We make plastic toys for a large toy brand that reopens our prices every year. For its next season it wants a remote-control toy tank on mecanum wheels that shoots soaked gel beads.

1. Make 100,000 a year. It sells in the middle of the shelf, so cost matters much; bought parts must be common ones with several sources.
2. It drives forwards, sideways and on the spot, at 0.7 m/s or more, and climbs a 10 degree ramp.
3. It passes over objects 18 mm high between its wheels.
4. The barrel rises by remote control from level to at least 13 degrees, and stays there with the power off.
5. It carries 30 of the brand's beads, which swell to 7.1 to 7.3 mm. It fires 3 a second or more, 5 m from the raised barrel, with at most 0.05 J each.
6. Children will lift it by the barrel: the muzzle takes 15 N up or down, at any elevation.
7. With lids shut and the barrel anywhere in its travel, it fits 350 x 190 x 200 mm. It weighs at most 1.1 kg.
8. It runs 0.55 h at a mean 7.5 W from a rechargeable 3.7 V supply, which comes out for charging. Reaching it needs a tool, and no loose screw may result.
9. A seated figure shows in a cockpit whose doors a child can open. The bead lid stays where it is left.
10. It is used on indoor floors. Water from the beads must not reach the electrics.
11. If the radio signal is lost, it stops within 1 s.
12. We are a moulding shop with hand assembly. Our presses mould one colour at a time, and the line has screwdrivers and small presses but does no fitting or adjusting.

**Design reasoning**

**What the brief loads**

At 1.1 kg the toy weighs 10.8 N. A 10 degree ramp takes 10.8 × sin 10° = 1.9 N of drive. The muzzle load is harder. The barrel is long, so 15 N acts about 196 mm from the turret's pivot: 2.9 N m. Pressed down at the muzzle, the toy tips onto its front wheels, which then carry 10.8 + 15 = 26 N, or 13 N each.

**Who aims**

A turret that traverses looks natural, but it shares the deck with the cockpit. The turret is about 128 mm long. Turned about its middle, the pivot caps on its sides would sweep a radius of about 83 mm and strike the cockpit ball, which begins only 7 mm behind the turret. Mecanum wheels can turn the whole toy on the spot, so they aim left and right and the turret only lifts. That saves a motor and a turning cable joint.

**Four wheels, four motors**

Each wheel needs its own speed. The wheels are 72 mm across, which puts the belly at 21 mm. Each carries seven PP rollers on 2 mm steel pins at 45 degrees, held between two ABS hub halves. With 13 N in the middle of a pin and its supports 36 mm apart, the bending moment is at most 13 × 36 / 4 = 117 N mm. That is 150 MPa in the pin, which stainless wire carries: even soft, it yields only above about 200 MPa.

The motors are common 130-size brushed ones, two in each axle gearbox. Two gear stages would need about 6.8:1 each, so an 8-tooth pinion would drive a 54-tooth wheel of 27 mm. There is only 13.5 mm from the axle to the tub's floor, so that wheel would touch. Three stages, 8:32, 10:32 and 10:36, give 46:1 with no wheel over 19 mm.

- Speed: 12,000 rpm × 0.85 for the driver's loss / 46 = 221 rpm, or 0.83 m/s.
- Force: 0.0009 N m × 46 × 0.73 = 0.030 N m a wheel, or 3.4 N for four. The ramp takes 1.9 N.

The first and last meshes pair acetal with PA6; the middle one is PA6 on PA6, since the same cluster gear serves twice. The gearbox parts through all its gear axes, so one moulding serves as base and lid, and gears are laid in from above.

**Lifting a barrel that children pull**

Suppose the turret weighs 0.2 kg with its centre 80 mm ahead of the pivot: 0.16 N m. A motor drives a worm and spur gears, 307:1, then a crank of 6.3 mm and a link. Geared directly to the last wheel, the turret would get only 0.097 N m, too little to lift it. The crank turns about 84 degrees for the turret's 15, so the lift takes 0.4 s.

The single-start worm has a lead angle of 4.8 degrees and holds the turret without power. A worm alone would let a child strip the gears, so a sprung toothed clutch sits on the crank. Its spring presses with about 6 N on 45 degree dogs at 6.15 mm radius, and with friction of 0.2 it slips near 0.057 N m. At mid-swing, where the linkage gives least, that still lifts 0.057 / 0.0063 × 0.032 = 0.29 N m. The motor gives 0.097 N m at the crank, so the clutch can slip at both end stops and no limit switches are needed.

Forced at the muzzle, the turret gives way at about 0.7 to 3 N, as its own weight helps or hinders, and runs to a stop. Downwards, a foot 105 mm ahead of the pivot meets the deck with 15 × 196 / 105 = 28 N. Upwards, the turret's floor meets three ribs on its base, only about 19 mm below the pivot, with about 150 N. At 15 degrees the bead lid is 1 mm from the cockpit, so there is no more travel to have.

**Shooting a soft, wet ball**

Two spinning wheels would be simpler, but they must squeeze a slippery bead that bursts easily. Air doesn't touch it so hard. A sector gear draws a racked piston back 20 mm against a spring of 6 to 11 N and lets it go. Before that, a cam pulls a nozzle back, one bead drops, and the nozzle pushes it through a rubber ring and shuts the feed.

One shot stores (6 + 11) / 2 × 0.020 = 0.17 J. The greased seal and the nozzle's spring add about 0.034 J. Spread over a turn that is 0.032 N m, 7% over the 0.030 N m rated, so I count on only 0.8 of the motor's 12,000 rpm. The peak, 11.3 N × 6 mm = 0.068 N m plus seal drag, is about half of stall. At 1,250 degrees a second the launcher fires 3.5 beads a second.

The barrel bore is 7.3 mm. The hopper's floor falls 20 degrees, so 5 degrees remain with the barrel raised. Thirty beads need about 10 cm³ loosely packed, and the trough holds about 15.

**Keeping water off the board**

The breech drips. A drain below it runs through deck, tub and belly. Collars of 3.2 and 5.5 mm stand round the two deck openings, and the launcher's leads hang in a loop beside the board.

**Shells for one-colour presses**

At 100,000 a year every shell is injection moulded, with walls of about 1.3 to 1.5 mm and draft. Each colour is its own piece: blue caps, orange plates and silvered lamps go on with pegs and cement. The body is a tub, front and rear hulls, two turret halves and two cockpit halves. They part where they can draw, with slides only for holes and slots across the pull. Clear parts are PC. The barrel is sawn from extruded ABS tube, wheel shafts are cold-headed steel, and pins are cut from wire.

**Supply and leads**

A protected 18650 cell of 1,200 mAh lies in a belly bay. Its door has two tongues and one machine screw, kept in the door by a washer and running in a metal insert. The cell plugs in through an XT30 connector. One board drives everything. Drive and lift motors are limited to 0.75 A each, and the launcher can draw 2.1 A if jammed: 5 × 0.75 + 2.1 = 5.9 A for the motors, on a 10 A socket. The slide switch carries only a transistor's gate current.

**Assembly and service**

Gearboxes, wheels, launcher and lift are built on the bench. The launcher, hopper and base are closed between the turret halves. Turret, lift and cockpit are screwed to the upper hull, whose leads are long enough to plug in while it is held 70 mm above the tub. Screws from below close it. Then the wheels go on, like hands on each diagonal, and the cell comes last. The muzzle cap is cemented to one turret half only, so it doesn't lock the halves together. The bead lid does, until its pressed hinge pin is pulled; the pin's hole is blind, so opening the turret may cost a new lid.

**Check against the brief**

1. Volume: suits moulding. Bought parts: common types; several sources for each are still to be named. The pump's rubber washer, 8.5 x 12.6 x 1.5 mm, might have to be cut to order, so the shop moulds it in TPE, with one more small mould. Cost: not costed; parts, moulds and labour must be priced before release.
2. Speed: met by calculation, 0.83 m/s forwards; sideways the wheels give the same only without slip; that and turning on the spot are to be tested. Ramp: 3.4 N against 1.9 N; grip of the hard rollers and drag on carpet are to be tested. The ramp asks for friction of tan 10° / cos 45° = 0.25; if PP gives less, the rollers need a grippier material. There is no suspension, so on uneven floors one wheel may lift and the toy drifts. If that spoils sideways driving, one gearbox must be free to rock.
3. Clearance: met, 21 mm.
4. Elevation: met, 15 degrees. Holding needs worm friction above about 0.08; to be tested.
5. Thirty beads and 3.5 shots a second: met by calculation. I estimate 14 m/s, 0.02 J and 8 m for a bead with 0.2 mm of play, to be tested. The 7.3 mm bore gives a 7.1 mm bead that play; with 0.4 mm it would leak more air and might fly half as far, which would miss 5 m. A 7.3 mm bead has no play: whether it drags, or leaks so little air that it passes 0.05 J, has to be tested.
6. Muzzle load: to be tested. Upwards is the weak case: it tips the turret base about its cheeks' rear edge. Two screws only 3.2 mm ahead of that edge might each see 2.9 / (2 × 0.0032) = 450 N, too much to trust to threads in ABS while a child holds the toy in the air. So the base reaches forward under the launcher, with its screws 13 mm ahead of the edge, for 2.9 / (2 × 0.013) = 112 N each, and the deck has ribs under both screws and edge. Downwards, the pivot pulls the base up with 28 − 15 = 13 N and tips it about its front edge, 5 mm ahead of the screws: 13 × 21.3 / (2 × 5) = 28 N each. What the 150 N does to the three stop ribs, each 2 mm wide, and to the pivots still has to be worked out.
7. Size: met, 310 x 169 x 180 mm, and the raised muzzle reaches only 175 mm. Mass: the budget was 820 g; I now estimate about 940 g, within 1.1 kg, to be weighed.
8. Run time: not shown. 1.2 Ah × 3.7 V / 7.5 W = 0.59 h is only 8% over 0.55 h, with little in hand for an aged cell or for charge left at the 3.0 V cut-off. A discharge at 7.5 W must settle it; an 18650 of higher capacity would fit the bay. Tool access and captive screw: met.
9. Figure and doors: met, with clear doors that swing 90 degrees and have a finger tab. The lid's hinge grips its pin; its hold is to be tested.
10. Water: drained and collared; to be tested.
11. Lost signal: set to stop after 0.5 s; to be tested.
12. Shop limits: every moulding is one colour, and nothing needs adjusting. The battery door's insert nut is heat-set, so one small press needs a heated tip. The line doesn't solder, so motors, lamps, speaker and switch must come with their leads on.

design.py (build123d, millimetres) builds the pieces and their assembly, and ends with product, the parts list, where each made piece names the folder of its shop programs. Its other words: bodies: what moves as one, the first standing still; joins: how the copies of a body hold; joints: a tree, each at 0 in the pose drawn; stops: copies that meet at the end of a range; loops: pins that close a linkage; couples: gears, screws, belts and cables; followers: pushed along until they touch; plucks: bent aside at the tip; rolls: how it runs on the floor; springs: their two ends; cables: drawn only; order: each copy with the way it comes from, and how far; show: about six seconds of the product at work; along: threaded on before the wire is fixed; yearly: how many are made in a year; spec: the ratings, loads, sizes and flows of such a product; drives: what moves each axis; tools: tool points with their payload. Part 1 of 5:

FILE: design.py
"""X runs to the rear, y to the toy's right, z up; the origin lies on the floor under the middle of the front axle.
Pieces that come as a pair are drawn for the right side and mirrored."""

import functools
import itertools
import math

from build123d import *


SIDES = (1, -1)
CUT = Mode.SUBTRACT

# ---- Moulding and fastening
WALL = 1.5
THIN_WALL = 1.3
RIB = 1.1
DRAFT = 1
LEAST_DRAFT = 0.6
LEAN = 0.02  # the draft of a facet, as a slope
PRESS = 0.06  # what a pressed peg is larger than its hole
PIN_PRESS = 0.03  # the same for a steel pin, whose knurl comes on top
PIN_PLAY = 0.05  # round a pin that lies captive between two blind holes
GLUE_GAP = 0.06  # what a cemented peg is smaller
PLAY = 0.2  # running clearance between mouldings
LEAD_IN = 0.3
PEG_D = 2.4
BLEND, SMALL_BLEND, WIDE_BLEND = 2, 1.2, 6  # radii between facets
RELIEF = 0.7  # height of moulded ornament
GROOVE = 0.35  # depth of an engraved line
SCREW = dict(d=2.6, length=8, head_d=4.9, head_h=2.16, pilot=2.05, clear=2.9, boss=5.4, well=5.6)  # tapping screw 2.6 x 8
SMALL_SCREW = dict(d=2.2, length=6.5, head_d=4.2, head_h=1.83, pilot=1.7, clear=2.4, boss=4.6, well=4.8)  # tapping screw 2.2 x 6.5
SEAT = 1.7  # plastic under a screw's head
SPIGOT = 0.8  # how far a boss enters the post that it is screwed to

# ---- Wheels
WHEELBASE = 176
WHEEL_R = 36
AXLE_Z = WHEEL_R
WHEEL_Y = 66.5  # middle plane
HUB_HALF = 18  # from the middle plane to a face
ROLLERS = 7
ROLLER_ORBIT = 27.5
ROLLER_ANGLE = 45
ROLLER_LENGTH = 34
ROLLER_END_R = 6.2
ROLLER_GROOVES = 10
ROLLER_GROOVE_W = 1.8
ROLLER_GROOVE_R = 5.8  # floor of the grooves
ROLLER_BAND = 1.8
ROLLER_FLOAT = 0.4
ROLLER_HOLLOW = (4.4, 9.6)  # the ring that is cored out from each end
ROLLER_BORE, ROLLER_BEARING = 2.15, 14  # the straight part of the bore; its mouths have draft
ROLLER_THRUST = 0.4  # the sleeve stands out so far, and takes the thrust close to the pin
PIN_SEATS = {"inner": 2.18, "outer": 2.34}  # width at the mouth: the inner hub grips the pins while the outer one is put on
PIN_D = 2
ROLLER_PIN_LENGTH = 42
HUB_PARTING = 14.5
HUB_DRUM_R = 18.2
HUB_DISH_R = 16.3
HUB_DISH_Z = 12
HUB_WEB_R = 26
LOBE_TIP = (26.1, 13.8)  # centre of a lobe's round end, radial and tangential to its roller
LOBE_R = 5
LOBE_ROOT_ANGLES = (2, 52)
LOBE_BEVEL = 22
LOBE_HEEL = ((23.6, 14.5, 7), (-0.8, 0.35, -0.35))  # the facet that clears the next roller
SPOKES = 5
SPOKE_W = 1.5
SPOKE_FORK_R = 10.5
SPOKE_FORK_ANGLE = 19
SPOKE_TOP = 16.3
HUB_EYE_D = 7
HUB_NAVE_D = 13.5
HUB_STUD_ORBIT = 5.2
HUB_RING_D = 37
HUB_RING_H = 1.8
HUB_SCREWS = [(11.5 * math.cos(k * math.tau / ROLLERS), 11.5 * math.sin(k * math.tau / ROLLERS)) for k in (0, 2, 5)]  # uneven, so the halves mate one way only
HEX_AF = 7
HEX_LENGTH = 4
SHAFT_D = 4
SHAFT_LENGTH = 45
SHAFT_TIP = (3, 15.5)  # diameter and length of the inner journal, whose shoulder is the stop for the output gear
SHAFT_KNURL = (17, 20.5)  # from the tip; it ends short of the output gear's journal, which it would swell
AXLE_SCREW = dict(d=2.5, length=6, head_d=5, head_h=2.1)  # ISO 7045 M2.5 x 6
AXLE_THREAD_DEPTH, AXLE_TAP_DRILL = 5.5, 2.05
WHEEL_TURN = {"front left": 44, "front right": 0, "rear left": 32, "rear right": 0}

# ---- Motors and gears
MOTOR_D, MOTOR_FLATS, MOTOR_LENGTH = 20, 15, 25  # 130-size can
MOTOR_NOSE = (6, 1.6)  # diameter, length
MOTOR_TAIL = (10, 2)
MOTOR_SHAFT = 9.5
MOTOR_TABS = [(side * 4, MOTOR_FLATS / 2 + 1, 2 - MOTOR_LENGTH) for side in SIDES]  # tips of the solder tabs
MOTOR_RPM, MOTOR_TORQUE, MOTOR_STALL = 12000, 0.0009, 0.0043  # under load at 3.7 V; N m
MODULE = 0.5
PRESSURE_ANGLE = 20
SHIFT = 0.35  # pinions are shifted out by this many modules, wheels in
BACKLASH = 0.05  # off each tooth: the spur gears stand at their standard centres, and keep a contact ratio over 1 with all play taken up
CENTRE_PLAY = 0.1  # worm and rack only
MOTOR_TEETH, PINION_TEETH, CLUSTER_TEETH, OUTPUT_TEETH = 8, 10, 32, 36
PINION_LENGTH = 5
CLUSTER_WHEEL_W, CLUSTER_LENGTH = 3, 7.6
CLUSTER_RECESS = (12, 5.6, 1.2)  # in the wheel's back: outer and inner diameter, depth
OUTPUT_W = 3.8
GEAR_GAP = 0.4  # between the faces of neighbouring wheels
GEAR_BORE = 2.1
GEAR_PIN_LENGTH = 14.5
MOTOR_CENTRES = MODULE * (MOTOR_TEETH + CLUSTER_TEETH) / 2
CLUSTER_CENTRES = MODULE * (PINION_TEETH + CLUSTER_TEETH) / 2
OUTPUT_CENTRES = MODULE * (PINION_TEETH + OUTPUT_TEETH) / 2
DRIVE_RATIO = CLUSTER_TEETH / MOTOR_TEETH * CLUSTER_TEETH / PINION_TEETH * OUTPUT_TEETH / PINION_TEETH

# ---- Axle gearbox, measured from the axle toward the middle of the toy
SECOND_X = OUTPUT_CENTRES
FIRST_X = SECOND_X + CLUSTER_CENTRES
MOTOR_X = FIRST_X + MOTOR_CENTRES
MOTOR_FACE_Y = 28
FIRST_Y = 30.2
SECOND_Y = FIRST_Y + CLUSTER_WHEEL_W + GEAR_GAP
OUTPUT_Y = SECOND_Y + CLUSTER_LENGTH - OUTPUT_W
OUTPUT_STEP = WHEEL_Y - SEAT - SHAFT_LENGTH + SHAFT_TIP[1] - OUTPUT_Y  # in its bore, for the shaft's shoulder
GEAR_ROOM = (-10.4, 36, 29.8, 41.5)  # x from, to; y from, to
GEAR_ROOM_H = 10
GEARBOX_HALF_W = 43.5
GEARBOX_FLANGE = 1.3
GEARBOX_SCREWS = [(-15.5, 38), (7, 22), (41, 37)]  # the first two clamp the halves on both sides of the axle
GEARBOX_PEGS = [(3, 6), (40.5, 32.3)]  # pressed into the other half
GEARBOX_DOWEL = (7, 13)  # on the tub
OUTPUT_HUB_D, OUTPUT_JOURNAL_D, JOURNAL_PLAY = 5.8, 7, 0.15
INNER_JOURNAL_Y = (19.4, 24)

# ---- Tub. A facet is a point on it and its outward direction; it stands on both sides
BELLY_Z = 21
SEAM_Z = 39.5  # where hull and tub meet
WELL_Y = 46.6  # the wall behind the wheels
FLANK_Y = 52
FLANK_X = (36.5, 136)
SHOULDER_X, SHOULDER_Y = 124.6, 69
TUB_TAIL_Z = 82.7
TUB_FACETS = [((0, WELL_Y, SEAM_Z), (0, 1, -0.011)), ((-39.2, 0, SEAM_Z), (-1, 0, -0.012)), ((-39, 0, 27), (-1, 0, -1.3)), ((210.6, 0, 78), (1, 0, -0.15)), ((210.6, 31, 78), (1, 0.42, -0.15)),
              ((0, 0, BELLY_Z), (0, 0, -1))]
TOW_HOOK = [(-50, 29.6), (-49, 25), (-45, 22), (-33, 22), (-33, 29.6)]
TOW_HOOK_Y = (22, 26.2)
TAIL_RIBS = [(19, 42, 0.42), (30.5, 30, 0.65)]  # y, the height at which each runs out, and the slope of its flanks
TAIL_RIB_X, TAIL_BAND_X, TAIL_BAND_Z = 213, 212.6, 79.5
AXLE_SLOT, COVER_W = 5.2, 6.4  # the gearboxes drop in with their axles, and a cover closes each tall slot at the rear
HULL_SCREWS = [(-18, 27, 65), (49.5, 43.5, 69), (196, 30, 84)]  # x, y, and the height at which post and boss meet
POST_D = 8
DRAIN = (49.5, 0, 69)  # leads water from under the breech out through the belly
BAY = (55, 83, 34.6)  # battery bay: x from, to; half width
BAY_TOP = 41.9
BAY_DIVIDER = (74.6, 12)  # x, half width
DOOR_LAP = 1.6
DOOR_TONGUE_Y, DOOR_TONGUE_W, DOOR_TONGUE_REACH = 20, 8, 2
DOOR_SCREW, DOOR_CUP = (89.5, 0), 2.3  # its head lies sunk in a cup
DOOR_SCREW_LENGTH, DOOR_NUT = 8, (3.5, 4)  # ISO 7045 M2.5 x 8 in a knurled insert nut, heat-set so that the screw's tip can't push it into the hull: its hole, its length
RETAINER = (2.45, 5.5, 0.5)  # the washer that grips the screw's thread and keeps it in the door
DOOR_CUP_Z = BELLY_Z + WALL + DOOR_CUP + RETAINER[2] + 0.1
DOOR_NUT_Z = DOOR_CUP_Z + WALL
BAY_WIRE_HOLE, BAY_WIRE_SIZE = (78.3, 27), (8.4, 11.4)  # passes a VH plug
CELL_D, CELL_LENGTH = 19, 68  # 18650 cell in its sleeve, with the protection board
CELL_AT = (64.9, 0, 32.1)
SPEAKER_AT, SPEAKER_D, SPEAKER_RIM_H, SPEAKER_H = (110, -10), 27, 2.5, 5.5
SPEAKER_LEDGE = 4
SPEAKER_SCREWS = [(SPEAKER_AT[0], SPEAKER_AT[1] + side * 15.3) for side in SIDES]
BOARD = (86, 130, 33)  # x from, to; half width
BOARD_Z, BOARD_T, BOARD_R, NOTCH_R = 38, 1.2, 2, 1
BOARD_NOTCH = (124.5, -14, -6)  # for the speaker's leads: x; y from, to
BOARD_SCREWS = [(x, side * 29.5) for x in (89.5, 126.5) for side in SIDES]
WIRE_COMB = (66, 20.3, 30.3)  # x, and y of the two fins that keep the leads

# ---- Rear slider
SLIDER_FACE_X = 211.7  # the upright pad of the tub that it slides on
SLIDER_PAD = [(-10, 82.7), (10, 82.7), (10, 62), (6, 56.5), (-6, 56.5), (-10, 62)]
SLIDER_T = 2.2
SLIDER_MESH = (2.4, 0.9)  # pitch and width of its crossed ribs
SLIDER_NECK = (2.5, 62, 72)  # half width, z from, to
SWITCH_X, SWITCH_Z, SWITCH_EARS, SWITCH_THROW = 202, 65.5, 15, 3  # slide switch
SWITCH_BODY, SWITCH_PLATE_T, SWITCH_KNOB = (10, 5.8, 5), 0.4, (3, 5)  # the knob's side and length
CARRIER_X, CARRIER_Z, CARRIER_SCREW = 196.5, 50, (192.3, 8.5)

# ---- Hull
HULL_SEAM_X = 43
DECK_Z = 85
WAIST_FACETS = [((0, FLANK_Y, SEAM_Z), (0, 1, LEAN)), ((HULL_SEAM_X, 51, 77.5), (-0.035, 0.6, 0.8)), ((0, 0, DECK_Z), (0, 0, 1)), ((30, 45, 80), (-0.25, 0.6, 0.8))]
TURRET_RING = [(128, -45.3, 8), (27, -39.5, 34), (2.5, -17, 34), (2.5, 17, 34), (27, 39.5, 34), (128, 45.3, 8)]
TURRET_RING_Z, TURRET_RING_W = 87.3, 4.2
NOSE_Z = 30
NOSE_ROWS = [  # height; x and half width of the brow; x and y of the cheek; half width at the seam
    (NOSE_Z, -45.5, 32, -33, 43, 44), (56, -43.5, 29, -27, 42, 44), (62, -42.5, 28, -25, 41.5, 44), (67.5, -40, 26, -21, 41, 44), (69.5, -33.5, 26.5, -17, 40.5, 44),
    (74, -32.3, 25.5, -15, 40, 44), (79.5, -22, 22, -3, 37.5, 43.8), (82, -21, 21, -2, 37, 43.5), (DECK_Z, 6, 18, 22, 36.5, 40)]
NOSE_CORNERS = (11, 25)
BONNET_FACETS = [((-18, 0, 84.5), (-0.1, 0, 1)), ((-18, 0, 84.5), (-1.3, 0, 1)), ((-18, 15, 84.5), (-0.36, 1.3, 1)), ((-18, 11, 84.5), (-1, 0.9, 1))]
BONNET_RIBS = [(-7 + 4.6 * k, 27.5 + 0.4 * k) for k in range(3)]
BUMPER_BLOCKS = [  # x of the face, y from, to, top
    (-49, 19.5, 39, 48.5), (-53, 20.5, 28.5, 45), (-49, -22, 22, 38.5)]
BUMPER_GROOVE_Y = 10.5
STRIP_Z = (57.8, 61.2)
STRIP_HALF = 34
STRIP_SCREW = (-26.5, 9)
LED_AT, LED_LEGS = (-27.5, 18), 4  # they lie behind the strip and shine forward through it
LED_D, LED_LENGTH, LED_Z = 3, 5.2, sum(STRIP_Z) / 2
FENDER_TOP = 79.8
FRONT_ARCH = [(-46, 15), (-45.2, FENDER_TOP, 40), (25, FENDER_TOP), (45, FENDER_TOP - 12.5), (45, 15)]
FRONT_FENDER_Y = (42, 65.5, 70.5)  # the crown's edges, and the lip
FRONT_FENDER_CORNER = [(22, 71), (FLANK_X[0] - 0.7, 60)]
FENDER_BEVEL, FENDER_LIP = 38, 4.8
FENDER_TOE_R = 18
LAMP_Y, LAMP_ANGLES, LAMP_T = (48, 65), (20, 60), 1.3
LAMP_PEGS = [(-35, 56.5), (-29, 56.5)]
PLATE = [(0, 40), (24.5, 44.5), (24.5, 59), (19.5, 64.3), (1.5, 65), (-1, 62.5)]
PLATE_T = 1.3
PLATE_KNOBS = [(20, 48), (20, 56.5), (6, 59.5)]
PLATE_RIBS = [(8.5, 45 + 4.3 * k) for k in range(3)]
PLATE_PEGS = [(4, 52), (15, 60)]
HULL_LUG, HULL_LUG_Z = (48.5, 24), 75  # the front hull's lugs under the rear hull
REAR_DECK_Z = 95
REAR_FENDER_TOP = 83
TAIL_X = 213
REAR_DECK_FACETS = [((0, 0, REAR_DECK_Z), (0, 0, 1)), ((129, 0, DECK_Z), (-0.45, 0, 1)), ((0, 48, REAR_DECK_Z), (0, 1, 0.9)), ((0, 57.5, 84), (0, 1, 0.04)), ((208.5, 0, REAR_DECK_Z), (1, 0, 0.65)),
                    ((TAIL_X, 0, 88), (1, 0, LEAN)), ((SHOULDER_X + 1.2, 0, 62), (-1, 0, LEAN))]
DECK_RIBS = [(171, 4.5), (178, 6), (187, 7.5), (196, 9)]  # x, length
PLINTH_FACETS = [((0, 39.5, REAR_DECK_Z), (0, 1, 0.25)), ((0, 0, 102), (0, 0, 1)), ((208.4, 0, REAR_DECK_Z), (1, 0, 0.1)), ((144.5, 0, REAR_DECK_Z), (-1, 0, 0.2)), ((144.5, 30, REAR_DECK_Z), (-1, 1, 0.3))]
CRADLE_FACETS = [((0, 25, 105.5), (0, 0.5, 1)), ((0, 0, 105.5), (0, 0, 1)), *PLINTH_FACETS[2:]]
TAIL_STUDS = [(208, 13), (208, 19.8)]
DECK_CLAMP = (134, 49.5, 85.5)
DECK_WINCH = (140, 89.5)
SHOULDER_FACETS = [((0, SHOULDER_Y, SEAM_Z), (0, 1, 0.03)), ((0, 68, 67), (0, 1, 0.9)), ((0, 0, 80.5), (0, 0, 1)), ((SHOULDER_X, 0, SEAM_Z), (-1, 0, LEAN))]
FINS = [(106.5, 75), (113.5, 77), (120, 79)]  # x, and the height at the flank
REAR_ARCH = [(132.3, 15), (133.5, REAR_FENDER_TOP, 36), (230, REAR_FENDER_TOP), (230, 15)]
REAR_FENDER_Y = (50, 72.5, 77.5)
REAR_FENDER_FACETS = [((206.5, 0, REAR_FENDER_TOP), (0.8, 0, 1)), ((206.5, 63, REAR_FENDER_TOP), (0.55, 0.58, 1))]
REAR_FENDER_TAPER = [(120, SHOULDER_Y - 0.6), (137, SHOULDER_Y - 0.6), (153, 79), (120, 79)]
DECK_LAMP = dict(at=(177.5, 62.4), bumps=3, pitch=6, length=8.5, r=3.3)
DECK_VENT = dict(at=(161.5, 42.8), bumps=4, pitch=5, length=6, r=3.1)
DECK_RIB_Y, DECK_RIB_Z = -29, 76  # the beam under the deck, from the lift to the turret's base
DECK_WIRE_HOLE, DECK_WIRE_SIZE = (106.2, -22.9), (5, 6.4)  # passes a PH plug
LINK_SLOT_X = (66.7, 83.5)
WIRE_COLLAR_Z, LINK_COLLAR_Z = 90.5, 88.2  # collars keep water on the deck out of both openings

# ---- Side pods
POD_AT = (100.3, 44.3)
POD_R = 23.2
HOOD_R = 24
POD_BACK_Y = FLANK_Y + 0.05
POD_BODY = [(56, 65.3), (60, 65.8), (67, 73), (96, 68), (99, 64), (99, 34), (87.5, 23.6), (64.3, 29.4), (61, 40.5), (55.6, 42.7), (51, 47.5)]
POD_BODY_Y, POD_DRUM_Y, POD_NOSE_Y = 68.5, 65.5, 64
POD_NOSE = [(42.6, 70), (66, 69.2), (66, 41), (48.8, 44)]
POD_LOUVRES = 9
POD_PLATES = [[(59.5, 64.3), (67.3, 72.3), (95.6, 67.4), (98.3, 63.8), (98.3, 58.8), (92, 57.8)], [(62.2, 40), (85.5, 35.4), (92.8, 29.4), (87.3, 24.3), (64.9, 30)]]
POD_RIVETS = [(69, 68.6), (94, 63.3), (70.7, 31.6), (85, 28)]
POD_CREASE = [(55.5, 50.6), (63, 49.8), (76.6, 55.2), (86, 53.6)]
POD_ELBOWS = [[(66.5, 69), (70, 78.8, 4.5), (77.3, 78.3), (74.8, 68)], [(92.5, 65), (95, 73.8), (101.5, 71, 4.5), (100.5, 62)]]
POD_BOSS_Y = 59
POD_PEG = (72, 52)
DISC_D, DISC_H = 29, 5.5
DISC_TRIANGLE_R, DISC_TRIANGLE_TURN = 9.8, 82
COIL_AT, COIL_TURN, COIL_LENGTH, COIL_D, COIL_RINGS = (85.4, 73.7), -14, 18, 7, 10
COIL_Y = 64.5
PIPES = [((60.6, 73.1), -10), ((58.7, 34.7), -25)]  # middle, and the turn of the axis
PIPE_D, PIPE_LENGTH, PIPE_Y, PIPE_PEG_D = 6, 5.5, 62, 3
FIN_T = 1.8  # the fin that the coil sits on

# ---- Turret
PIVOT = (116.3, 108)
ELEVATION = 15  # a little further, and the hatch would meet the cockpit
TURRET_BACK_X = 128.7
TURRET_FACETS = [
    ((0, 0, 89), (0, 0.015, -1)), ((25, 35.5, 89), (-0.09, 1, -0.07)), ((20, 36.7, 110), (-0.168, 1, 0.235)),  # floor and sides
    ((1, 0, 109), (-1, LEAN, -0.26)), ((1, 0, 109), (-1, LEAN, 0.26)), ((1.3, 16.2, 109), (-0.76, 0.65, -0.25)), ((1.3, 16.2, 109), (-0.74, 0.67, 0.32)),  # front and cheeks
    ((9, 12, 133.7), (-0.125, 0.15, 1)), ((9, 0, 134), (-0.125, LEAN, 1)), ((0, 0, 144), (0, LEAN, 1)),  # roof
    ((TURRET_BACK_X, 0, 100), (1, LEAN, 0)), ((123, 0, 89), (1, LEAN, -1)), ((108, 40, 142), (0.82, 0.03, 0.57)), ((105, 45, 135), (0.55, 0.74, 0.39)), ((124, 45, 100), (0.7, 0.7, 0))]  # back
BARREL_Z = 116
BARREL_END = ((-75, 0, 124.7), (-0.87, LEAN, -0.5))
BARREL_FACETS = [((-75, 0, 124.7), (-0.035, LEAN, 1)), ((-72, 8.4, 116.7), (-0.06, 1, 0.55)), ((-72, 8.4, 116.7), (-0.06, 1, -0.25)), ((0, 0, 107.4), (0, LEAN, -1)), BARREL_END]
SPINE_END_X = 88.8
SPINE_FACETS = [((19.5, 0, 145.3), (-0.04, LEAN, 1)), ((0, 8.3, 138), (0, 1, 0.1)), ((19.5, 5, 145.2), (-0.03, 0.7, 0.7)), ((13, 0, 134), (-1, 0.1, 0.57)), ((SPINE_END_X, 0, 0), (1, LEAN, 0))]
SPINE_STOP = ((SPINE_END_X, 0, 146.9), (1, LEAN, 1))  # the open hatch lies against it
ROOF_Z = 145
HAUNCH_FACETS = [((0, 0, ROOF_Z), (0, 0.011, 1)), ((88, 0, ROOF_Z), (-0.8, LEAN, 1)), ((95, 27, ROOF_Z - 0.3), (-0.03, 0.5, 1)), ((106, 0, ROOF_Z), (0.75, LEAN, 1))]
TURRET_STEPS = [  # hollow steps on the roof: outline, half width
    ([(75, 120), (80, ROOF_Z), (124, ROOF_Z), (TURRET_BACK_X, 132.5), (123, 120)], 16),
    ([(26, 128), (33, 142), (66, 144), (66, 128)], 12),
    ([(22, 128), (29, 138.4), (64, 140.5), (64, 128)], 17.5),
    ([(55.5, 130), (61.5, 146.3, 10), (79, 146.3, 10), (85, 130)], 25.5)]
BARREL_STEPS = [  # rail, sight, keel, band and gusset: outline, half width
    ([(-60, 123), (-56, 127.8), (-8, 129.3), (-8, 123)], 2.6), ([(-11, 124), (-4, 131.3), (9, 131.8), (9, 124)], 4.2), ([(10.3, 131), (10.6, 139.6, 2.5), (18, 139.6), (18, 131)], 3.5),
    ([(-63, 108.5), (-60, 105.6), (-15, 104.8), (-13, 108.5)], 2.8), ([(-55, 108.5), (-51.5, 103.5), (-44, 103.5), (-42, 108.5)], 3.8), ([(-4, 108.5), (1.6, 101.7), (5, 101.7), (5, 108.5)], 4)]
MANTLET = ([(1.5, 119), (2.5, 129), (8, 130), (8, 119)], 11.5)
BARREL_SLOTS = [(-60.8 + 6.05 * k, 120.7 + 0.22 * k) for k in range(9)]
BARREL_SLOT = (7, 2.3, -54)  # length, width, turn
SPINE_NOTCHES = [38 + 3.4 * k for k in range(8)]
PANELS = [[(28, 130), (38.6, 131), (35, 116), (23.8, 113.5)], [(40.8, 131.6), (52, 132.8), (50.5, 124.9), (39, 122.3)], [(54.2, 133.3), (65.5, 134.4), (64.5, 129.2), (53.3, 126.6)],
          [(68.2, 135.2), (78.8, 136.4), (78.2, 129.9), (66.6, 126.8)]]
GILLS = [[(u + 5.2 * k, v + 1.2 * k) for u, v in ((45.3, 116.4), (48.3, 116.8), (44.8, 105.6), (41.8, 105.2))] for k in range(3)]
SIDE_RIBS = [(86.5 + 3.8 * k, 135.8 + 0.5 * k) for k in range(3)]
CHEEK_VENT = [(7.8, 107), (11.2, 107.2), (15.5, 103), (16.4, 95.5), (10, 95.5)]
NECK_LOUVRES = [[(116 + 2.4 * k, 141.5 - 3.6 * k), (122 + 1.2 * k, 141.5 - 3.6 * k), (122.9 + 1.2 * k, 139 - 3.6 * k), (117.7 + 2.4 * k, 139 - 3.6 * k)] for k in range(3)]
MISSILE = ((33, 33.9, 99.6), (67, 38.6, 99.6))  # its axis, sunk in the side
TEARDROP = [(78, 93, 8), (80, 110, 9), (104, 117), (112, 93)]
DIAL_AT, DIAL_Y = (91.3, 102.3), 47
ROOF_DIAL = (21.9, 140.4)
CAP_D, CAP_Y, CAP_H = 30, 46.4, 6.5
CAP_PEG_D = 5
TRUNNION_D = 8
CHEEK_Y = (31, 34)
BASE_X = (95, 113)
BASE_SCREW, BASE_SEAT = (100, 31.3), 2.5  # under the cheeks, far ahead of their rear edge, about which a pull on the muzzle tips the base
HEEL_STOP_X, HEEL_STOPS = 115.6, (-6, 0, 6)  # ribs of the base that the raised turret's floor meets
FLOOR_OPENING = (66, 121, 35.5)  # x from, to; half width
TURRET_SCREWS = [(27.6, 97, -17), (34.5, 125, -16), (41.5, 138, 0), (122.9, 134, 0)]  # x, z, and the y at which post and boss meet
KEEL_SCREW, KEEL_SEAT = (-21, 105.1), 2
REST_FOOT_X = 11
BARREL_WEBS = [(108.3, 15), (126.4, 17)]  # z, and the x that they reach
LAUNCHER_PEGS = [(69, 118), (99, 119)]
MUZZLE_FACETS = [((-85, 0, 122.8), (-0.04, 0, 1)), ((-83, 6.6, 116.3), (-0.05, 1, 0.45)), ((-83, 6.6, 116.3), (-0.05, 1, -0.25)), ((-77, 0, 108.4), (-0.03, 0, -1)), ((-85.5, 0, 122.8), (-0.89, 0, -0.46)),
                 ((BARREL_END[0][0] - 0.05, 0, BARREL_END[0][2]), (0.87, 0, 0.5))]
HATCH_X, HATCH_HALF, HATCH_TOP = (89.45, 125.3), 16.3, 151.2
HATCH_BOSS = [(94, -5), (99, -10.5), (114, -10.5), (120, -5), (120, 5), (114, 10.5), (99, 10.5), (94, 5)]
WING = [(HATCH_X[0], 14), (HATCH_X[0], 26.5, 2), (104, 26.5, 2), (107, 22), (107, 14)]
WING_CROWN = (99.5, 148.4, 13)  # x and height of its crest, and its radius
HATCH_PIVOT, HATCH_SWING = (91.6, 147.2), 90
HATCH_PIN, HATCH_PIN_Y, HATCH_KNURL = (2, 31.6), -15.6, (29, 31.2)
HATCH_EYE_D, HATCH_EYE_Y = 4, (11.8, 13.6)  # the turret's two eyes
HATCH_EYE_SLIT, HATCH_EYE_GRIP = 0.8, 0.06  # slit, each springs on the pin with 4 N mm of friction, against 0.5 from the hatch's weight
HATCH_RIB_X = 108  # each eye's rear jaw runs out into a rib, which takes the pin's thrust when the open hatch is pushed against the spine
HATCH_WEB = (1.6, 138.5)  # under the roof, from each eye to the side: thickness, lower edge
MOUTH_END_X = 119.3

# ---- Lift
LIFT_Y = -8  # the plane of the worm, where the case parts
LIFT_DEPTH = 10.4  # room to each side of it
WORM_TEETH, CLUTCH_TEETH = 24, 40
WORM_PITCH_D, WORM_LENGTH = 6, 10
WORM_LEAD = math.pi * MODULE
LIFT_RATIO = WORM_TEETH * CLUSTER_TEETH / PINION_TEETH * CLUTCH_TEETH / PINION_TEETH


def beside(centre, distance, angle):
    """The point at that distance and angle from a centre."""
    return (centre[0] + distance * math.cos(math.radians(angle)), centre[1] + distance * math.sin(math.radians(angle)))


CRANK_AT = (76, 66)
LIFT_CLUSTER_AT = beside(CRANK_AT, MODULE * (CLUTCH_TEETH + PINION_TEETH) / 2, -20)
WORM_WHEEL_AT = beside(LIFT_CLUSTER_AT, CLUSTER_CENTRES, 10)
WORM_Z = WORM_WHEEL_AT[1] + (MODULE * WORM_TEETH + WORM_PITCH_D) / 2 + CENTRE_PLAY
LIFT_MOTOR_X = WORM_WHEEL_AT[0] + 8.3  # the motor's face
WORM_WHEEL_W, WORM_GEAR_LENGTH = 3.2, 7
LIFT_CLUSTER_Y, CLUTCH_Y, CLUTCH_W = -10, -16.6, 2.8
LIFT_CASE = [(63, 50.8, 8), (108, 50.8, 6), (108, 63.5), (133.1, 63.5), (133.1, 81.7), (59.2, 81.7), (59.2, 74)]
LIFT_LUGS = [(58.8, 62), (110.4, 56), (120, 61.1)]
LIFT_EAR, LIFT_EAR_T = (137.5, LIFT_Y, 78.6), 2.3  # the underside
LIFT_HANGERS, LIFT_HANGER_T = [(63.8, -24.5, 74.7), (87.5, -24.5, 74.7)], 2.8  # before and behind the link, in its plane
LINK_TOP = (82, 97)  # the turret's pin
LINK_Y, LINK_T, LINK_PIN_D, CRANK_PIN_D = -25.8, 2.6, 5, 4.3
LINK_RIMS = (4, 3.45)  # what each eye is larger than its bore
LINK_RAISED = beside(PIVOT, math.dist(PIVOT, LINK_TOP), math.degrees(math.atan2(LINK_TOP[1] - PIVOT[1], LINK_TOP[0] - PIVOT[0])) - ELEVATION)
CRANK_R, CRANK_REST = 6.3, 210  # it swings to and fro, 40 degrees clear of both dead centres, so that the clutch can slip at every elevation
CRANK_PIN = beside(CRANK_AT, CRANK_R, CRANK_REST)
LINK_LENGTH, CRANK_REACH = math.dist(CRANK_PIN, LINK_TOP), math.dist(CRANK_AT, LINK_RAISED)
CRANK_SWING = CRANK_REST - math.degrees(math.atan2(LINK_RAISED[1] - CRANK_AT[1], LINK_RAISED[0] - CRANK_AT[0]) + math.acos((CRANK_REACH ** 2 + CRANK_R ** 2 - LINK_LENGTH ** 2) / (2 * CRANK_REACH * CRANK_R)))
CRANK_DRUM_D, CRANK_DRUM_H, CRANK_FLANGE_D, CRANK_FLANGE_T = 17, 5, 18.4, 1.3
CRANK_SHAFT_D, COLLAR_BORE, COLLAR_D, COLLAR_JOURNAL_D = 4, 3, 8, 5.4
CLUTCH_DOGS, CLUTCH_DOG_H, CLUTCH_DOG_R = 6, 0.7, (4.5, 7.8)
CLUTCH_DOG_PLAY = 0.3  # at each end of a notch: room for the gear's play on its shaft, and for the dog's corners as it turns out
CLUTCH_SPRING = dict(wire=0.6, outer=6, active_coils=7, free_length=20, fitted_length=14)

# ---- Launcher
BORE_D, TUBE_D, TUBE_X = 7.3, 10, (-77, 44.6)  # the beads swell to between 7.1 and 7.3: the smallest has 0.2 of play, the largest none
BEAD_RING, BEAD_RING_SEAT = (7, 1.5), 1.3  # an O-ring behind the barrel: the nozzle pushes the bead through it, and seals on it
BREECH_X, BREECH_D, FEED_D, FEED_Z, FEED_SPIGOT = 52, 11, 8.4, 121.8, (10.4, 1.2)
BARREL_VENTS, BARREL_VENT_D = (7, 15), 4  # the pump's 2.5 cm3 drive the bead over 1.2 cm3 of barrel; from here on air follows it in, so that no vacuum holds it back
CYLINDER_X, CYLINDER_D, CYLINDER_BORE = (64, 89.3), 15.4, 13  # the bore at its mouth; it squeezes the O-ring by 13 % at most
PISTON_D, PISTON_TAIL, PISTON_BORE, PISTON_TRAVEL = 12.3, 34.4, 6, 21  # the sector draws it 20
NOZZLE_D, NOZZLE_BORE, NOZZLE_X, NOZZLE_TRAVEL = 8, 4.8, (45.6, 65.3), 10.2
NOZZLE_GROOVE = (49.4, 51, 6.6)  # x from, to; diameter
NOZZLE_LAND = (63.7, 64.4, 8.5)  # on its tail: x at which the ramp begins and ends; diameter
BUFFER = (NOZZLE_LAND[2], 12.6, 1.5)  # moulded rubber washer, pressed into the cylinder's head; it clears the nozzle's shank, and seals on its land at the end of the stroke: bore, outside, thickness
O_RING = (10, 1.5)
O_RING_X = 3.8  # from the cylinder's head, like the piston's other lengths
RACK_MODULE, RACK_TEETH, RACK_DEPTH = 0.8, 6, 4.8  # depth: its pitch line under the piston's axis
SECTOR_TEETH = 15  # of which RACK_TEETH are left standing
SECTOR_R = RACK_MODULE * SECTOR_TEETH / 2
SECTOR_AT = (96, BARREL_Z - RACK_DEPTH - SECTOR_R - CENTRE_PLAY)
PICKUP_X = SECTOR_AT[0] - 2.85  # the rack's first tooth, at rest
SECTOR_Y, SECTOR_W, SECTOR_PIN = 10.8, 8, (3, 33)
SECTOR_PIN_Y = -14.5
SECTOR_RECESS = (14.6, 6, 2)  # in the wheel's back: outer and inner diameter, depth
SECTOR_REST = 145  # where its first tooth waits
SECTOR_SPIGOT = (6, 2.4, 4)  # drives the cam: diameter, its flat from the axis, length
CAM_R, CAM_LOBE_W, CAM_LOBE = 7, 2.4, (14, 52)  # degrees behind the first tooth: the feed is wide open for 60 degrees, and shut 24 before the piston is let go
CAM_Y, CAM_HUB_D, CAM_NECK_D = (-6.35, -7.7), 8.4, 4.6  # the two faces of its web
TAPPET_Y, TAPPET_Z, TAPPET_ARM_H = (-7.9, -10.9), (114.3, 121.7), 4.2
TAPPET_FOOT_Z = SECTOR_AT[1] + CAM_NECK_D / 2 + 0.2
TAPPET_FOOT_X = SECTOR_AT[0] + math.sqrt((CAM_R + CAM_LOBE_W / 2) ** 2 - (TAPPET_FOOT_Z - SECTOR_AT[1]) ** 2) - NOZZLE_TRAVEL
TAPPET_SPRING = dict(wire=0.3, outer=3.6, active_coils=22, free_length=30, fitted_length=19.8)  # 0.9 N at rest, 1.8 N drawn
TAPPET_SPRING_AT, TAPPET_LUG_T = (84, -9.4, 118), 2  # its seat, a lug on the cylinder
GUN_SECOND_AT = beside(SECTOR_AT, OUTPUT_CENTRES, 197)
GUN_FIRST_AT = beside(GUN_SECOND_AT, CLUSTER_CENTRES, 180)
GUN_MOTOR_AT = beside(GUN_FIRST_AT, MOTOR_CENTRES, 188)
GUN_SECOND_Y = SECTOR_Y + 0.6 + CLUSTER_WHEEL_W
GUN_FIRST_Y = GUN_SECOND_Y + GEAR_GAP + CLUSTER_WHEEL_W
GUN_MOTOR_Y = 9.9
GUN_DEPTH = {1: 19.9, -1: 15.2}  # room to each side of the middle
GUN_BACK_X, GUN_TOP_Z, GUN_FRONT_X = 120.7, 125.2, 61.1
CROSSHEAD_H = GUN_TOP_Z - THIN_WALL - PLAY - BARREL_Z
GUN_CASE = [(52.7, 91.2), (109, 91.2), (GUN_BACK_X, 107), (GUN_BACK_X, 122.3), (118, GUN_TOP_Z), (67.3, GUN_TOP_Z), (GUN_FRONT_X, 122.7), (GUN_FRONT_X, 110.4), (52.7, 110.4)]
GUN_LUGS = [(50.4, 103), (116.7, 97.7), (108, 127.6)]
GUN_SPRING = dict(wire=0.6, outer=5.6, active_coils=34, free_length=71, fitted_length=48.6)  # 6 N at rest, 11 N drawn: 14 m/s and 0.02 J for a bead, which carries 8 m from the raised barrel
GUN_SPRING_X = 120  # its seat, the head of the guide
GUIDE_D, GUIDE_LENGTH, GUIDE_HEAD, GUIDE_SCREW = 4, 26, 6, (123, 115.4)
PAWL_AT, PAWL_T, PAWL_EYE_D, PAWL_DOWEL = (110.8, 119.5), 0.85, 6.8, -6
HOPPER_X, HOPPER_HALF = (46.1, 119), 11.6
HOPPER_FOOT_X, HOPPER_SLOPE = 57.5, ELEVATION + 5  # one slope from end to end: beads of 8 pass under the hatch's hinge, and roll to the feed with the barrel raised
HOPPER_RIM = [(HOPPER_X[0], 136.7), (SPINE_END_X + 0.2, 142), (93.5, 145.3), (95, 148.6), (HOPPER_X[1], 148.6)]  # its tail is a funnel, up through the roof
HOPPER_RIB_X = 76  # the turret's ribs that cradle it

# ---- Cockpit
BALL_AT = (180, 0, 135.3)
BALL_R = 44.5
BALL_FOOT_Z = 99
BAND = [(38.7, 22), (38.6, 25), (32.8, 32.3)]  # the collar round a side opening: radius, y; the groove behind it is a step
PORT_R = 29.2
WINDOW_TILT, WINDOW_R = 44, 26  # its direction above the horizon
WINDOW_FLANGE_R, WINDOW_FLANGE_T = 28, 1.4
BALL_PEGS = [72, 5, 200]  # angles round the seam
DOME_R, DOME_RISE, DOME_T = 30.4, 11.5, 1.3
HINGE = (-34, 35)  # x from the ball's centre, y
KNUCKLE_D, KNUCKLE_H, HINGE_LUG_H = 4.8, 10, 4.2
HINGE_PIN, HINGE_KNURL = (2, 18), (14.5, 17.5)
DOOR_SWING = 90
CATCH_W, CATCH_T, CATCH_BARB = 6, 1.05, 0.55
CATCH_ROOT_X, CATCH_DEPTH = 24.2, 7.2
SEAT_SCREWS = [(173, 0), (197, 0)]
SEAT_HALF, SEAT_X, SEAT_Z = 12, (166, 184.5, 202), (107.5, 113.3, 136)  # footplate, cushion, back
FIGURE_PEG = (189.5, 2.6)
HELMET_AT, HELMET_R = (189, 0, 140.6), 11
TORSO = [(182.5, 113.5, 2), (199, 113.5, 3), (199, 132, 4), (182, 132, 4)]
LEG = [(176, 108.8, 3), (183.8, 108.8, 1.5), (183.8, 114), (190, 114), (190, 121.5), (175.5, 121, 5.5)]

# ---- Sockets on the main board: x, y, turn, series
SOCKETS = {
    "front left": (89.5, -22.5, 90, "PH"), "front right": (89.5, 22.5, 90, "PH"), "rear left": (126.5, -22.5, 90, "PH"), "rear right": (126.5, 22.5, 90, "PH"),
    "left lamp": (98, -29.5, 0, "PH"), "right lamp": (107.5, 29.5, 0, "PH"), "launcher": (109.5, -29.5, 0, "PH"), "lift": (118, -29.5, 0, "PH"),
    "speaker": (119, -10, 90, "PH"), "battery": (98.5, 27.5, 0, "VH"), "switch": (118, 29.5, 0, "PH")}
SOCKET_SERIES = {"PH": (2, 5.9, 4.5, 7.5), "VH": (3.96, 7.9, 8.5, 16.5)}  # JST, two poles: pitch, length, width, height with the plug in


# ---------------------------------------------------------------- sketches and features


def outline(*polygons):
    """A sketch of polygons; a corner with a third number is rounded to that radius."""
    with BuildSketch() as sketch:
        for corners in polygons:
            points = [corner[:2] for corner in corners]
            anticlockwise = sum(a[0] * b[1] - b[0] * a[1] for a, b in zip(points, points[1:] + points[:1])) > 0
            Polygon(*(points if anticlockwise else points[::-1]), align=None)
            for corner in corners:
                if len(corner) > 2:
                    fillet(sketch.vertices().sort_by_distance((*corner[:2], 0))[0], corner[2])
    return sketch.sketch


def oblong(u0, u1, v0, v1, r=0):
    return outline([(u, v, r) if r else (u, v) for u, v in ((u0, v0), (u1, v0), (u1, v1), (u0, v1))])


def circles(d, *centres, bore=0):
    with BuildSketch() as sketch:
        with Locations(*(centres or [(0, 0)])):
            Circle(d / 2)
            if bore:
                Circle(bore / 2, mode=CUT)
    return sketch.sketch


def slots(length, width, turn, *centres):
    with BuildSketch() as sketch:
        with Locations(*centres):
            SlotOverall(length, width, rotation=turn)
    return sketch.sketch


def wire_hole(at, size):
    return Pos(*at) * oblong(-size[0] / 2, size[0] / 2, -size[1] / 2, size[1] / 2, 0.8)


def shrunk(sketch, by):
    if not by:
        return sketch
    with BuildSketch() as smaller:
        add(sketch)
        offset(amount=-by, kind=Kind.INTERSECTION)
    return smaller.sketch


def both(*points):
    """The points (x, y, ...) and their mirror images."""
    return [(p[0], side * p[1], *p[2:]) for p in points for side in SIDES]


def across(axis, at):
    """The sketch plane square to an axis: (y, z) across x, (x, z) across y, (x, y) across z."""
    return {"x": Plane.YZ.offset(at), "y": Plane.XZ.offset(-at), "z": Plane.XY.offset(at)}[axis]


def prism(axis, sketch, start, end, draft=0):
    """The sketch, drawn at start, extruded along the axis to end; it narrows on the way by the draft."""
    way = Vector(*(math.copysign(name == axis, end - start) for name in "xyz"))
    faces = [face if face.normal_at().dot(way) > 0 else -face for face in (across(axis, start) * sketch).faces()]
    with BuildPart() as solid:
        extrude(faces, amount=abs(end - start), taper=draft)
    return solid.part


def feature(solid, mode=Mode.ADD, within=None, twin=False):
    """Adds a solid to the piece in hand, or cuts it out: only what lies within another, and with twin on both sides."""
    with BuildPart() as tool:
        add(solid)
        if twin:
            mirror(about=Plane.XZ)
        if within is not None:
            add(within, mode=Mode.INTERSECT)
    add(tool.part, mode=mode)


def pad(axis, sketch, start, end, draft=0, within=None, twin=False):
    feature(prism(axis, sketch, start, end, draft), Mode.ADD, within, twin)


def pocket(axis, sketch, start, end, draft=0, within=None, twin=False):
    feature(prism(axis, sketch, start, end, draft), CUT, within, twin)


def turned(profile, axis=Axis.Z):
    """A profile revolved about an axis: (r, z) about z, (x, r) about x, (r, y) about y."""
    with BuildPart() as solid:
        revolve((Plane.XZ if axis == Axis.Z else Plane.XY) * outline(profile), axis)
    return solid.part


def rod(axis, d, start, end, *centres, draft=0, lead=0):
    """Round bosses, pegs or holes of diameter d at end, wider toward start by the draft. lead: a chamfer on a peg's end, or if negative a hole's countersunk mouth at start."""
    length, r = abs(end - start), d / 2
    root = r + length * math.tan(math.radians(draft))
    foot = [(root - lead, 0), (root, -lead)] if lead < 0 else [(root, 0)]
    tip = [(r, length - lead), (r - lead, length)] if lead > 0 else [(r, length)]
    plane = across(axis, start)
    way = Vector(*(math.copysign(name == axis, end - start) for name in "xyz"))
    with BuildPart() as solid:
        with Locations(*(Plane(plane.from_local_coords(centre[:2]), plane.x_dir, way).location for centre in centres or [(0, 0)])):
            add(turned([(0, 0), *foot, *tip, (0, length)]))
    return solid.part


def boss(axis, d, start, end, *centres, draft=DRAFT, lead=0, within=None):
    feature(rod(axis, d, start, end, *centres, draft=draft, lead=lead), Mode.ADD, within)


def bore(axis, d, start, end, *centres, draft=0, lead=0, within=None):
    feature(rod(axis, d, start, end, *centres, draft=draft, lead=-lead), CUT, within)


def pilot(axis, d, start, end, *centres, within=None):
    """A hole for a tapping screw or a peg, of diameter d at its mouth; a deep one tapers, so that its pin draws."""
    length = abs(end - start)
    draft = 0.75 if length > 3.5 * d else 0
    bore(axis, d + (0.08 if draft else 0) - 2 * length * math.tan(math.radians(draft)), start, end, *centres, draft=draft, lead=LEAD_IN, within=within)


def pegs(axis, start, end, *centres, d=PEG_D, fit=-GLUE_GAP):
    boss(axis, d + fit, start, end, *centres, draft=0, lead=LEAD_IN)


def facet_planes(facets, inset=0):
    for point, normal in facets:
        for side in SIDES if normal[1] > 0 else (1,):
            yield Plane((point[0], side * point[1], point[2]), z_dir=(normal[0], side * normal[1], normal[2])).offset(-inset)

def faceted(x, z, facets, inset=0, y=(-100, 100), blend=0):
    """A block cut back to its facets, with the edges between them blended; with an inset, the room inside a wall of that thickness."""
    planes = list(facet_planes(facets, inset))
    with BuildPart() as block:
        pad("z", oblong(*x, *y), *z)
        for plane in planes:
            if any(plane.to_local_coords(corner.center()).Z > 0.001 for corner in block.vertices()):
                split(bisect_by=plane, keep=Keep.BOTTOM)
        if blend and not inset:
            fillet([edge for edge in block.edges() if between_facets(edge, planes)], blend)
    return block.part


def between_facets(edge, planes):
    """Whether the edge lies between two facets, and not on a seam."""
    middle = edge.center()
    return abs(middle.Y) > 0.001 and sum(abs(plane.to_local_coords(middle).Z) < 0.001 for plane in planes) > 1


def handed(part, side):
    """The piece as drawn for side 1, its mirror image for side -1."""
    return part if side > 0 else part.mirror(Plane.XZ)


def gear_outline(teeth, shift=0.0, module=MODULE, backlash=BACKLASH, standing=None):
    """Involute teeth, the first on the x axis; standing leaves only so many of them."""
    pitch_r, angle = module * teeth / 2, math.radians(PRESSURE_ANGLE)
    base_r, root_r = pitch_r * math.cos(angle), pitch_r + module * (shift - 1.25)
    tip_r = pitch_r + module * (1 + shift - (0.1 if shift > 0 else 0))
    thickness = module * (math.pi / 2 + 2 * shift * math.tan(angle)) - backlash

    def flank(k, r, way):
        roll = math.acos(min(base_r / r, 1))
        half = thickness / (2 * pitch_r) + math.tan(angle) - angle - math.tan(roll) + roll
        return beside((0, 0), r, 360 * k / teeth + way * math.degrees(half))

    foot_r = max(base_r, root_r)
    radii, count = (foot_r, (foot_r + tip_r) / 2, tip_r), standing or teeth
    with BuildSketch() as sketch:
        with BuildLine():
            for k in range(count):
                for way in SIDES:
                    ThreePointArc(*(flank(k, r, way) for r in radii))
                    if foot_r > root_r:
                        Line(flank(k, root_r, way), flank(k, foot_r, way))
                Line(flank(k, tip_r, -1), flank(k, tip_r, 1))
                following = k + 1 if k + 1 < count else teeth
                ThreePointArc(flank(k, root_r, 1), beside((0, 0), root_r, 180 * (k + following) / teeth), flank(following, root_r, -1))
        make_face()
    return sketch.sketch


# ---------------------------------------------------------------- wheels


def roller_place(k, hand):
    """Where roller k lies in a wheel whose axis is z."""
    return Rot(0, 0, 360 * k / ROLLERS) * Pos(ROLLER_ORBIT, 0, 0) * Rot(-hand * ROLLER_ANGLE, 0, 0)


def roller_barrel(half, grown=0.0):
    """The outline that fills the wheel's circle."""
    end_r = ROLLER_END_R + 0.8 * grown
    with BuildPart() as barrel:
        with BuildSketch(Plane.XZ):
            with BuildLine():
                ThreePointArc((end_r, -half), (WHEEL_R - ROLLER_ORBIT + grown, 0), (end_r, half))
                Polyline((end_r, half), (0, half), (0, -half), (end_r, -half))
            make_face()
        revolve(axis=Axis.Z)
    return barrel.part


def make_roller():
    """Hard, so that it hardly gives under a wheel's load and runs free on its pin."""
    half = ROLLER_LENGTH / 2
    tread = half - ROLLER_THRUST
    with BuildPart() as roller:
        add(roller_barrel(tread))
        fillet(roller.edges().filter_by(GeomType.CIRCLE).filter_by(Plane.XY), 0.4)
        for way in SIDES:
            groove = faceted((ROLLER_GROOVE_R - 1, WHEEL_R), sorted((way * ROLLER_BAND / 2, way * half)),
                             [((ROLLER_GROOVE_R, ROLLER_GROOVE_W / 2, way * half), (-0.1, 1, -way * 0.012)), ((ROLLER_GROOVE_R + 0.75, 0, way * half), (-1, 0, -way * 0.012))])
            with PolarLocations(0, ROLLER_GROOVES):
                add(groove, mode=CUT)
            pocket("z", circles(ROLLER_HOLLOW[1], bore=ROLLER_HOLLOW[0]), way * tread, way * ROLLER_BAND / 2, LEAST_DRAFT)
            boss("z", ROLLER_HOLLOW[0], way * tread, way * half, draft=0)
            bore("z", ROLLER_BORE, way * half, way * ROLLER_BEARING / 2, draft=0.5, lead=LEAD_IN)
        bore("z", ROLLER_BORE, -half, half)
    return roller.part


def make_pin(length, d=PIN_D):
    with BuildPart() as pin:
        Cylinder(d / 2, length, align=(Align.CENTER, Align.CENTER, Align.MIN))
        chamfer(pin.edges().filter_by(GeomType.CIRCLE), 0.2)
    return pin.part


def make_roller_pin():
    return make_pin(ROLLER_PIN_LENGTH)


@functools.cache
def hub_star(seat_w):
    """What both halves of a hub share: drum, web and seven lobes, each with a seat for a pin that opens toward the other half."""
    reach = math.hypot(*LOBE_TIP)
    bearing = math.degrees(math.atan2(LOBE_TIP[1], LOBE_TIP[0]))
    with BuildSketch() as arm:
        with BuildLine():
            nose = ThreePointArc(beside(LOBE_TIP, LOBE_R, bearing - 60), beside((0, 0), reach + LOBE_R, bearing), beside(LOBE_TIP, LOBE_R, bearing + 60))
            Polyline(nose @ 1, beside((0, 0), HUB_WEB_R - 3, LOBE_ROOT_ANGLES[1]), beside((0, 0), HUB_DISH_R, bearing), beside((0, 0), HUB_WEB_R - 3, LOBE_ROOT_ANGLES[0]), nose @ 0)
        make_face()
    end = (ROLLER_PIN_LENGTH + 0.1) / 2 * math.sqrt(0.5)
    skin = (PIN_D + 0.06) / 2 * math.sqrt(0.5)
    seat = outline([(5 - skin, 5 + skin), (end - skin, end + skin), (end + skin, end - skin), (end + skin + 0.15, 0), (5 - skin, 0)])
    with BuildPart() as lobe:
        pad("z", circles(2 * LOBE_R, LOBE_TIP), HUB_PARTING, 6, 1.5)
        split(bisect_by=Plane(LOBE_HEEL[0], z_dir=LOBE_HEEL[1]), keep=Keep.BOTTOM)
        pad("z", arm.sketch, HUB_PARTING, HUB_HALF, LOBE_BEVEL)
        split(bisect_by=Plane((0, 15.5, 8.8), z_dir=(0, 1, -1)), keep=Keep.BOTTOM)
        pocket("z", oblong(ROLLER_ORBIT - seat_w / 2, ROLLER_ORBIT + seat_w / 2, 0, 25), 5, HUB_HALF, 0.75, within=prism("x", seat, 20, 35))
    with BuildPart() as star:
        add(turned([(0, 0), (HUB_DRUM_R, 0), (HUB_DRUM_R + 0.25, HUB_PARTING), (HUB_WEB_R, HUB_PARTING), (HUB_WEB_R, HUB_PARTING + 0.6), (HUB_RING_D / 2 + 1.6, HUB_HALF - 0.4), (HUB_RING_D / 2 + 1.3, HUB_HALF + 0.2), (0, HUB_HALF + 0.2)]))
        with PolarLocations(0, ROLLERS):
            add(lobe.part)
        with Locations(*(roller_place(k, 1) for k in range(ROLLERS))):
            add(roller_barrel((ROLLER_LENGTH + ROLLER_FLOAT) / 2, 0.5), mode=CUT)
    return star.part


@functools.cache
def outer_hub():
    face, floor = HUB_HALF + 0.2, HUB_DISH_Z - THIN_WALL
    fork = [beside((0, 0), HUB_DISH_R + 0.6, way * SPOKE_FORK_ANGLE) for way in SIDES]
    w = SPOKE_W / 2
    spoke = outline([(4, -w * 1.4), (SPOKE_FORK_R - w, -w * 1.4), (fork[1][0] - w, fork[1][1] - w * 0.6), (fork[1][0] + w / 2, fork[1][1] + w * 1.2), (SPOKE_FORK_R + w * 1.2, 0),
                     (fork[0][0] + w / 2, fork[0][1] - w * 1.2), (fork[0][0] - w, fork[0][1] + w * 0.6), (SPOKE_FORK_R - w, w * 1.4), (4, w * 1.4)])
    with BuildPart() as hub:
        add(hub_star(PIN_SEATS["outer"]))
        bore("z", 2 * HUB_DISH_R - 0.2, face, HUB_DISH_Z, draft=DRAFT)
        bore("z", HUB_RING_D, face, face - HUB_RING_H, lead=0.2)
        bore("z", 2 * (HUB_DRUM_R - WALL), 0, floor, draft=DRAFT)
        boss("z", HUB_NAVE_D, HUB_DISH_Z, SPOKE_TOP - 0.5, draft=3)
        with PolarLocations(0, SPOKES):
            pad("z", spoke, HUB_DISH_Z, SPOKE_TOP - 1, 2)
        with PolarLocations(HUB_STUD_ORBIT, SPOKES, 180 / SPOKES):
            bore("z", 1.2, SPOKE_TOP, SPOKE_TOP - 2)
        bore("z", HUB_EYE_D, SPOKE_TOP, floor, draft=DRAFT)
        boss("z", SMALL_SCREW["boss"], floor, -0.6, *HUB_SCREWS, lead=LEAD_IN)
        pilot("z", SMALL_SCREW["pilot"], -0.6, floor, *HUB_SCREWS)
    return hub.part


@functools.cache
def inner_hub():
    floor = SEAT
    with BuildPart() as hub:
        add(hub_star(PIN_SEATS["inner"]))
        bore("z", 2 * (HUB_DRUM_R - THIN_WALL), HUB_HALF + 0.2, floor, draft=DRAFT)
        boss("z", HEX_AF + 4.5, floor, SEAT + HEX_LENGTH + 1, draft=DRAFT)
        pocket("z", hexagon(HEX_AF + 0.25), SEAT + HEX_LENGTH + 1, SEAT, LEAST_DRAFT)
        bore("z", AXLE_SCREW["d"] + 0.3, 0, floor)
        boss("z", SMALL_SCREW["boss"] + 2.2, floor, SEAT + 0.6, *HUB_SCREWS)
        bore("z", SMALL_SCREW["boss"] + 0.15, 0, 0.6, *HUB_SCREWS)
        bore("z", SMALL_SCREW["clear"], 0, SEAT + 0.6, *HUB_SCREWS)
    return hub.part


def make_right_hand_outer_hub():
    return outer_hub()


def make_left_hand_outer_hub():
    return handed(outer_hub(), -1)


def make_right_hand_inner_hub():
    return inner_hub()


def make_left_hand_inner_hub():
    return handed(inner_hub(), -1)


def make_hub_ring():
    outer, inner = HUB_RING_D / 2 - GLUE_GAP, HUB_DISH_R + 0.1
    with BuildPart() as ring:
        add(turned([(inner, 0), (outer - LEAD_IN, 0), (outer, LEAD_IN), (outer, HUB_RING_H), (inner, HUB_RING_H)]))
    return ring.part


def make_wheel_shaft():
    """Stands on its tip. The knurl grips the output gear; the hexagon drives the hub."""
    with BuildPart() as shaft:
        boss("z", SHAFT_D, SHAFT_LENGTH - HEX_LENGTH, SHAFT_TIP[1], draft=0, lead=(SHAFT_D - SHAFT_TIP[0]) / 2)
        boss("z", SHAFT_TIP[0], SHAFT_TIP[1], 0, draft=0, lead=0.4)
        with BuildSketch(Plane.XY.offset(SHAFT_LENGTH - HEX_LENGTH)):
            RegularPolygon(HEX_AF / 2, 6, major_radius=False)
        extrude(amount=HEX_LENGTH)
        bore("z", AXLE_SCREW["d"], SHAFT_LENGTH, SHAFT_LENGTH - AXLE_THREAD_DEPTH)
        bore("z", AXLE_TAP_DRILL, SHAFT_LENGTH, SHAFT_LENGTH - AXLE_THREAD_DEPTH - 1.5)
    return shaft.part


# ---------------------------------------------------------------- gears and axle gearbox


def make_motor_pinion():
    with BuildPart() as pinion:
        extrude(gear_outline(MOTOR_TEETH, SHIFT), amount=PINION_LENGTH)
        bore("z", PIN_D - PIN_PRESS, 0, PINION_LENGTH, lead=0.15)
    return pinion.part


def make_cluster_gear():
    with BuildPart() as gear:
        extrude(gear_outline(CLUSTER_TEETH, -SHIFT), amount=CLUSTER_WHEEL_W)
        pocket("z", circles(CLUSTER_RECESS[0], bore=CLUSTER_RECESS[1]), 0, CLUSTER_RECESS[2])
        pad("z", gear_outline(PINION_TEETH, SHIFT), CLUSTER_WHEEL_W, CLUSTER_LENGTH)
        bore("z", GEAR_BORE, 0, CLUSTER_LENGTH, lead=LEAD_IN)
    return gear.part


def make_output_gear():
    """Its outer hub is the axle's outer journal. It is pressed on up to the step in its bore, before it goes into the gearbox."""
    inner, outer = GEAR_ROOM[2] + PLAY - OUTPUT_Y, GEARBOX_HALF_W - OUTPUT_Y
    with BuildPart() as gear:
        extrude(gear_outline(OUTPUT_TEETH, -SHIFT), amount=OUTPUT_W)
        pocket("z", circles(14, bore=8), OUTPUT_W, 2)
        boss("z", OUTPUT_HUB_D, 0, inner)
        boss("z", OUTPUT_JOURNAL_D, OUTPUT_W, outer, draft=0)
        bore("z", SHAFT_TIP[0] + 0.1, outer, inner)
        feature(rod("z", SHAFT_D - PIN_PRESS, outer, OUTPUT_STEP + 0.015, lead=(SHAFT_D - SHAFT_TIP[0]) / 2), CUT)
        bore("z", SHAFT_D - PIN_PRESS, outer, 0, lead=LEAD_IN)
    return gear.part
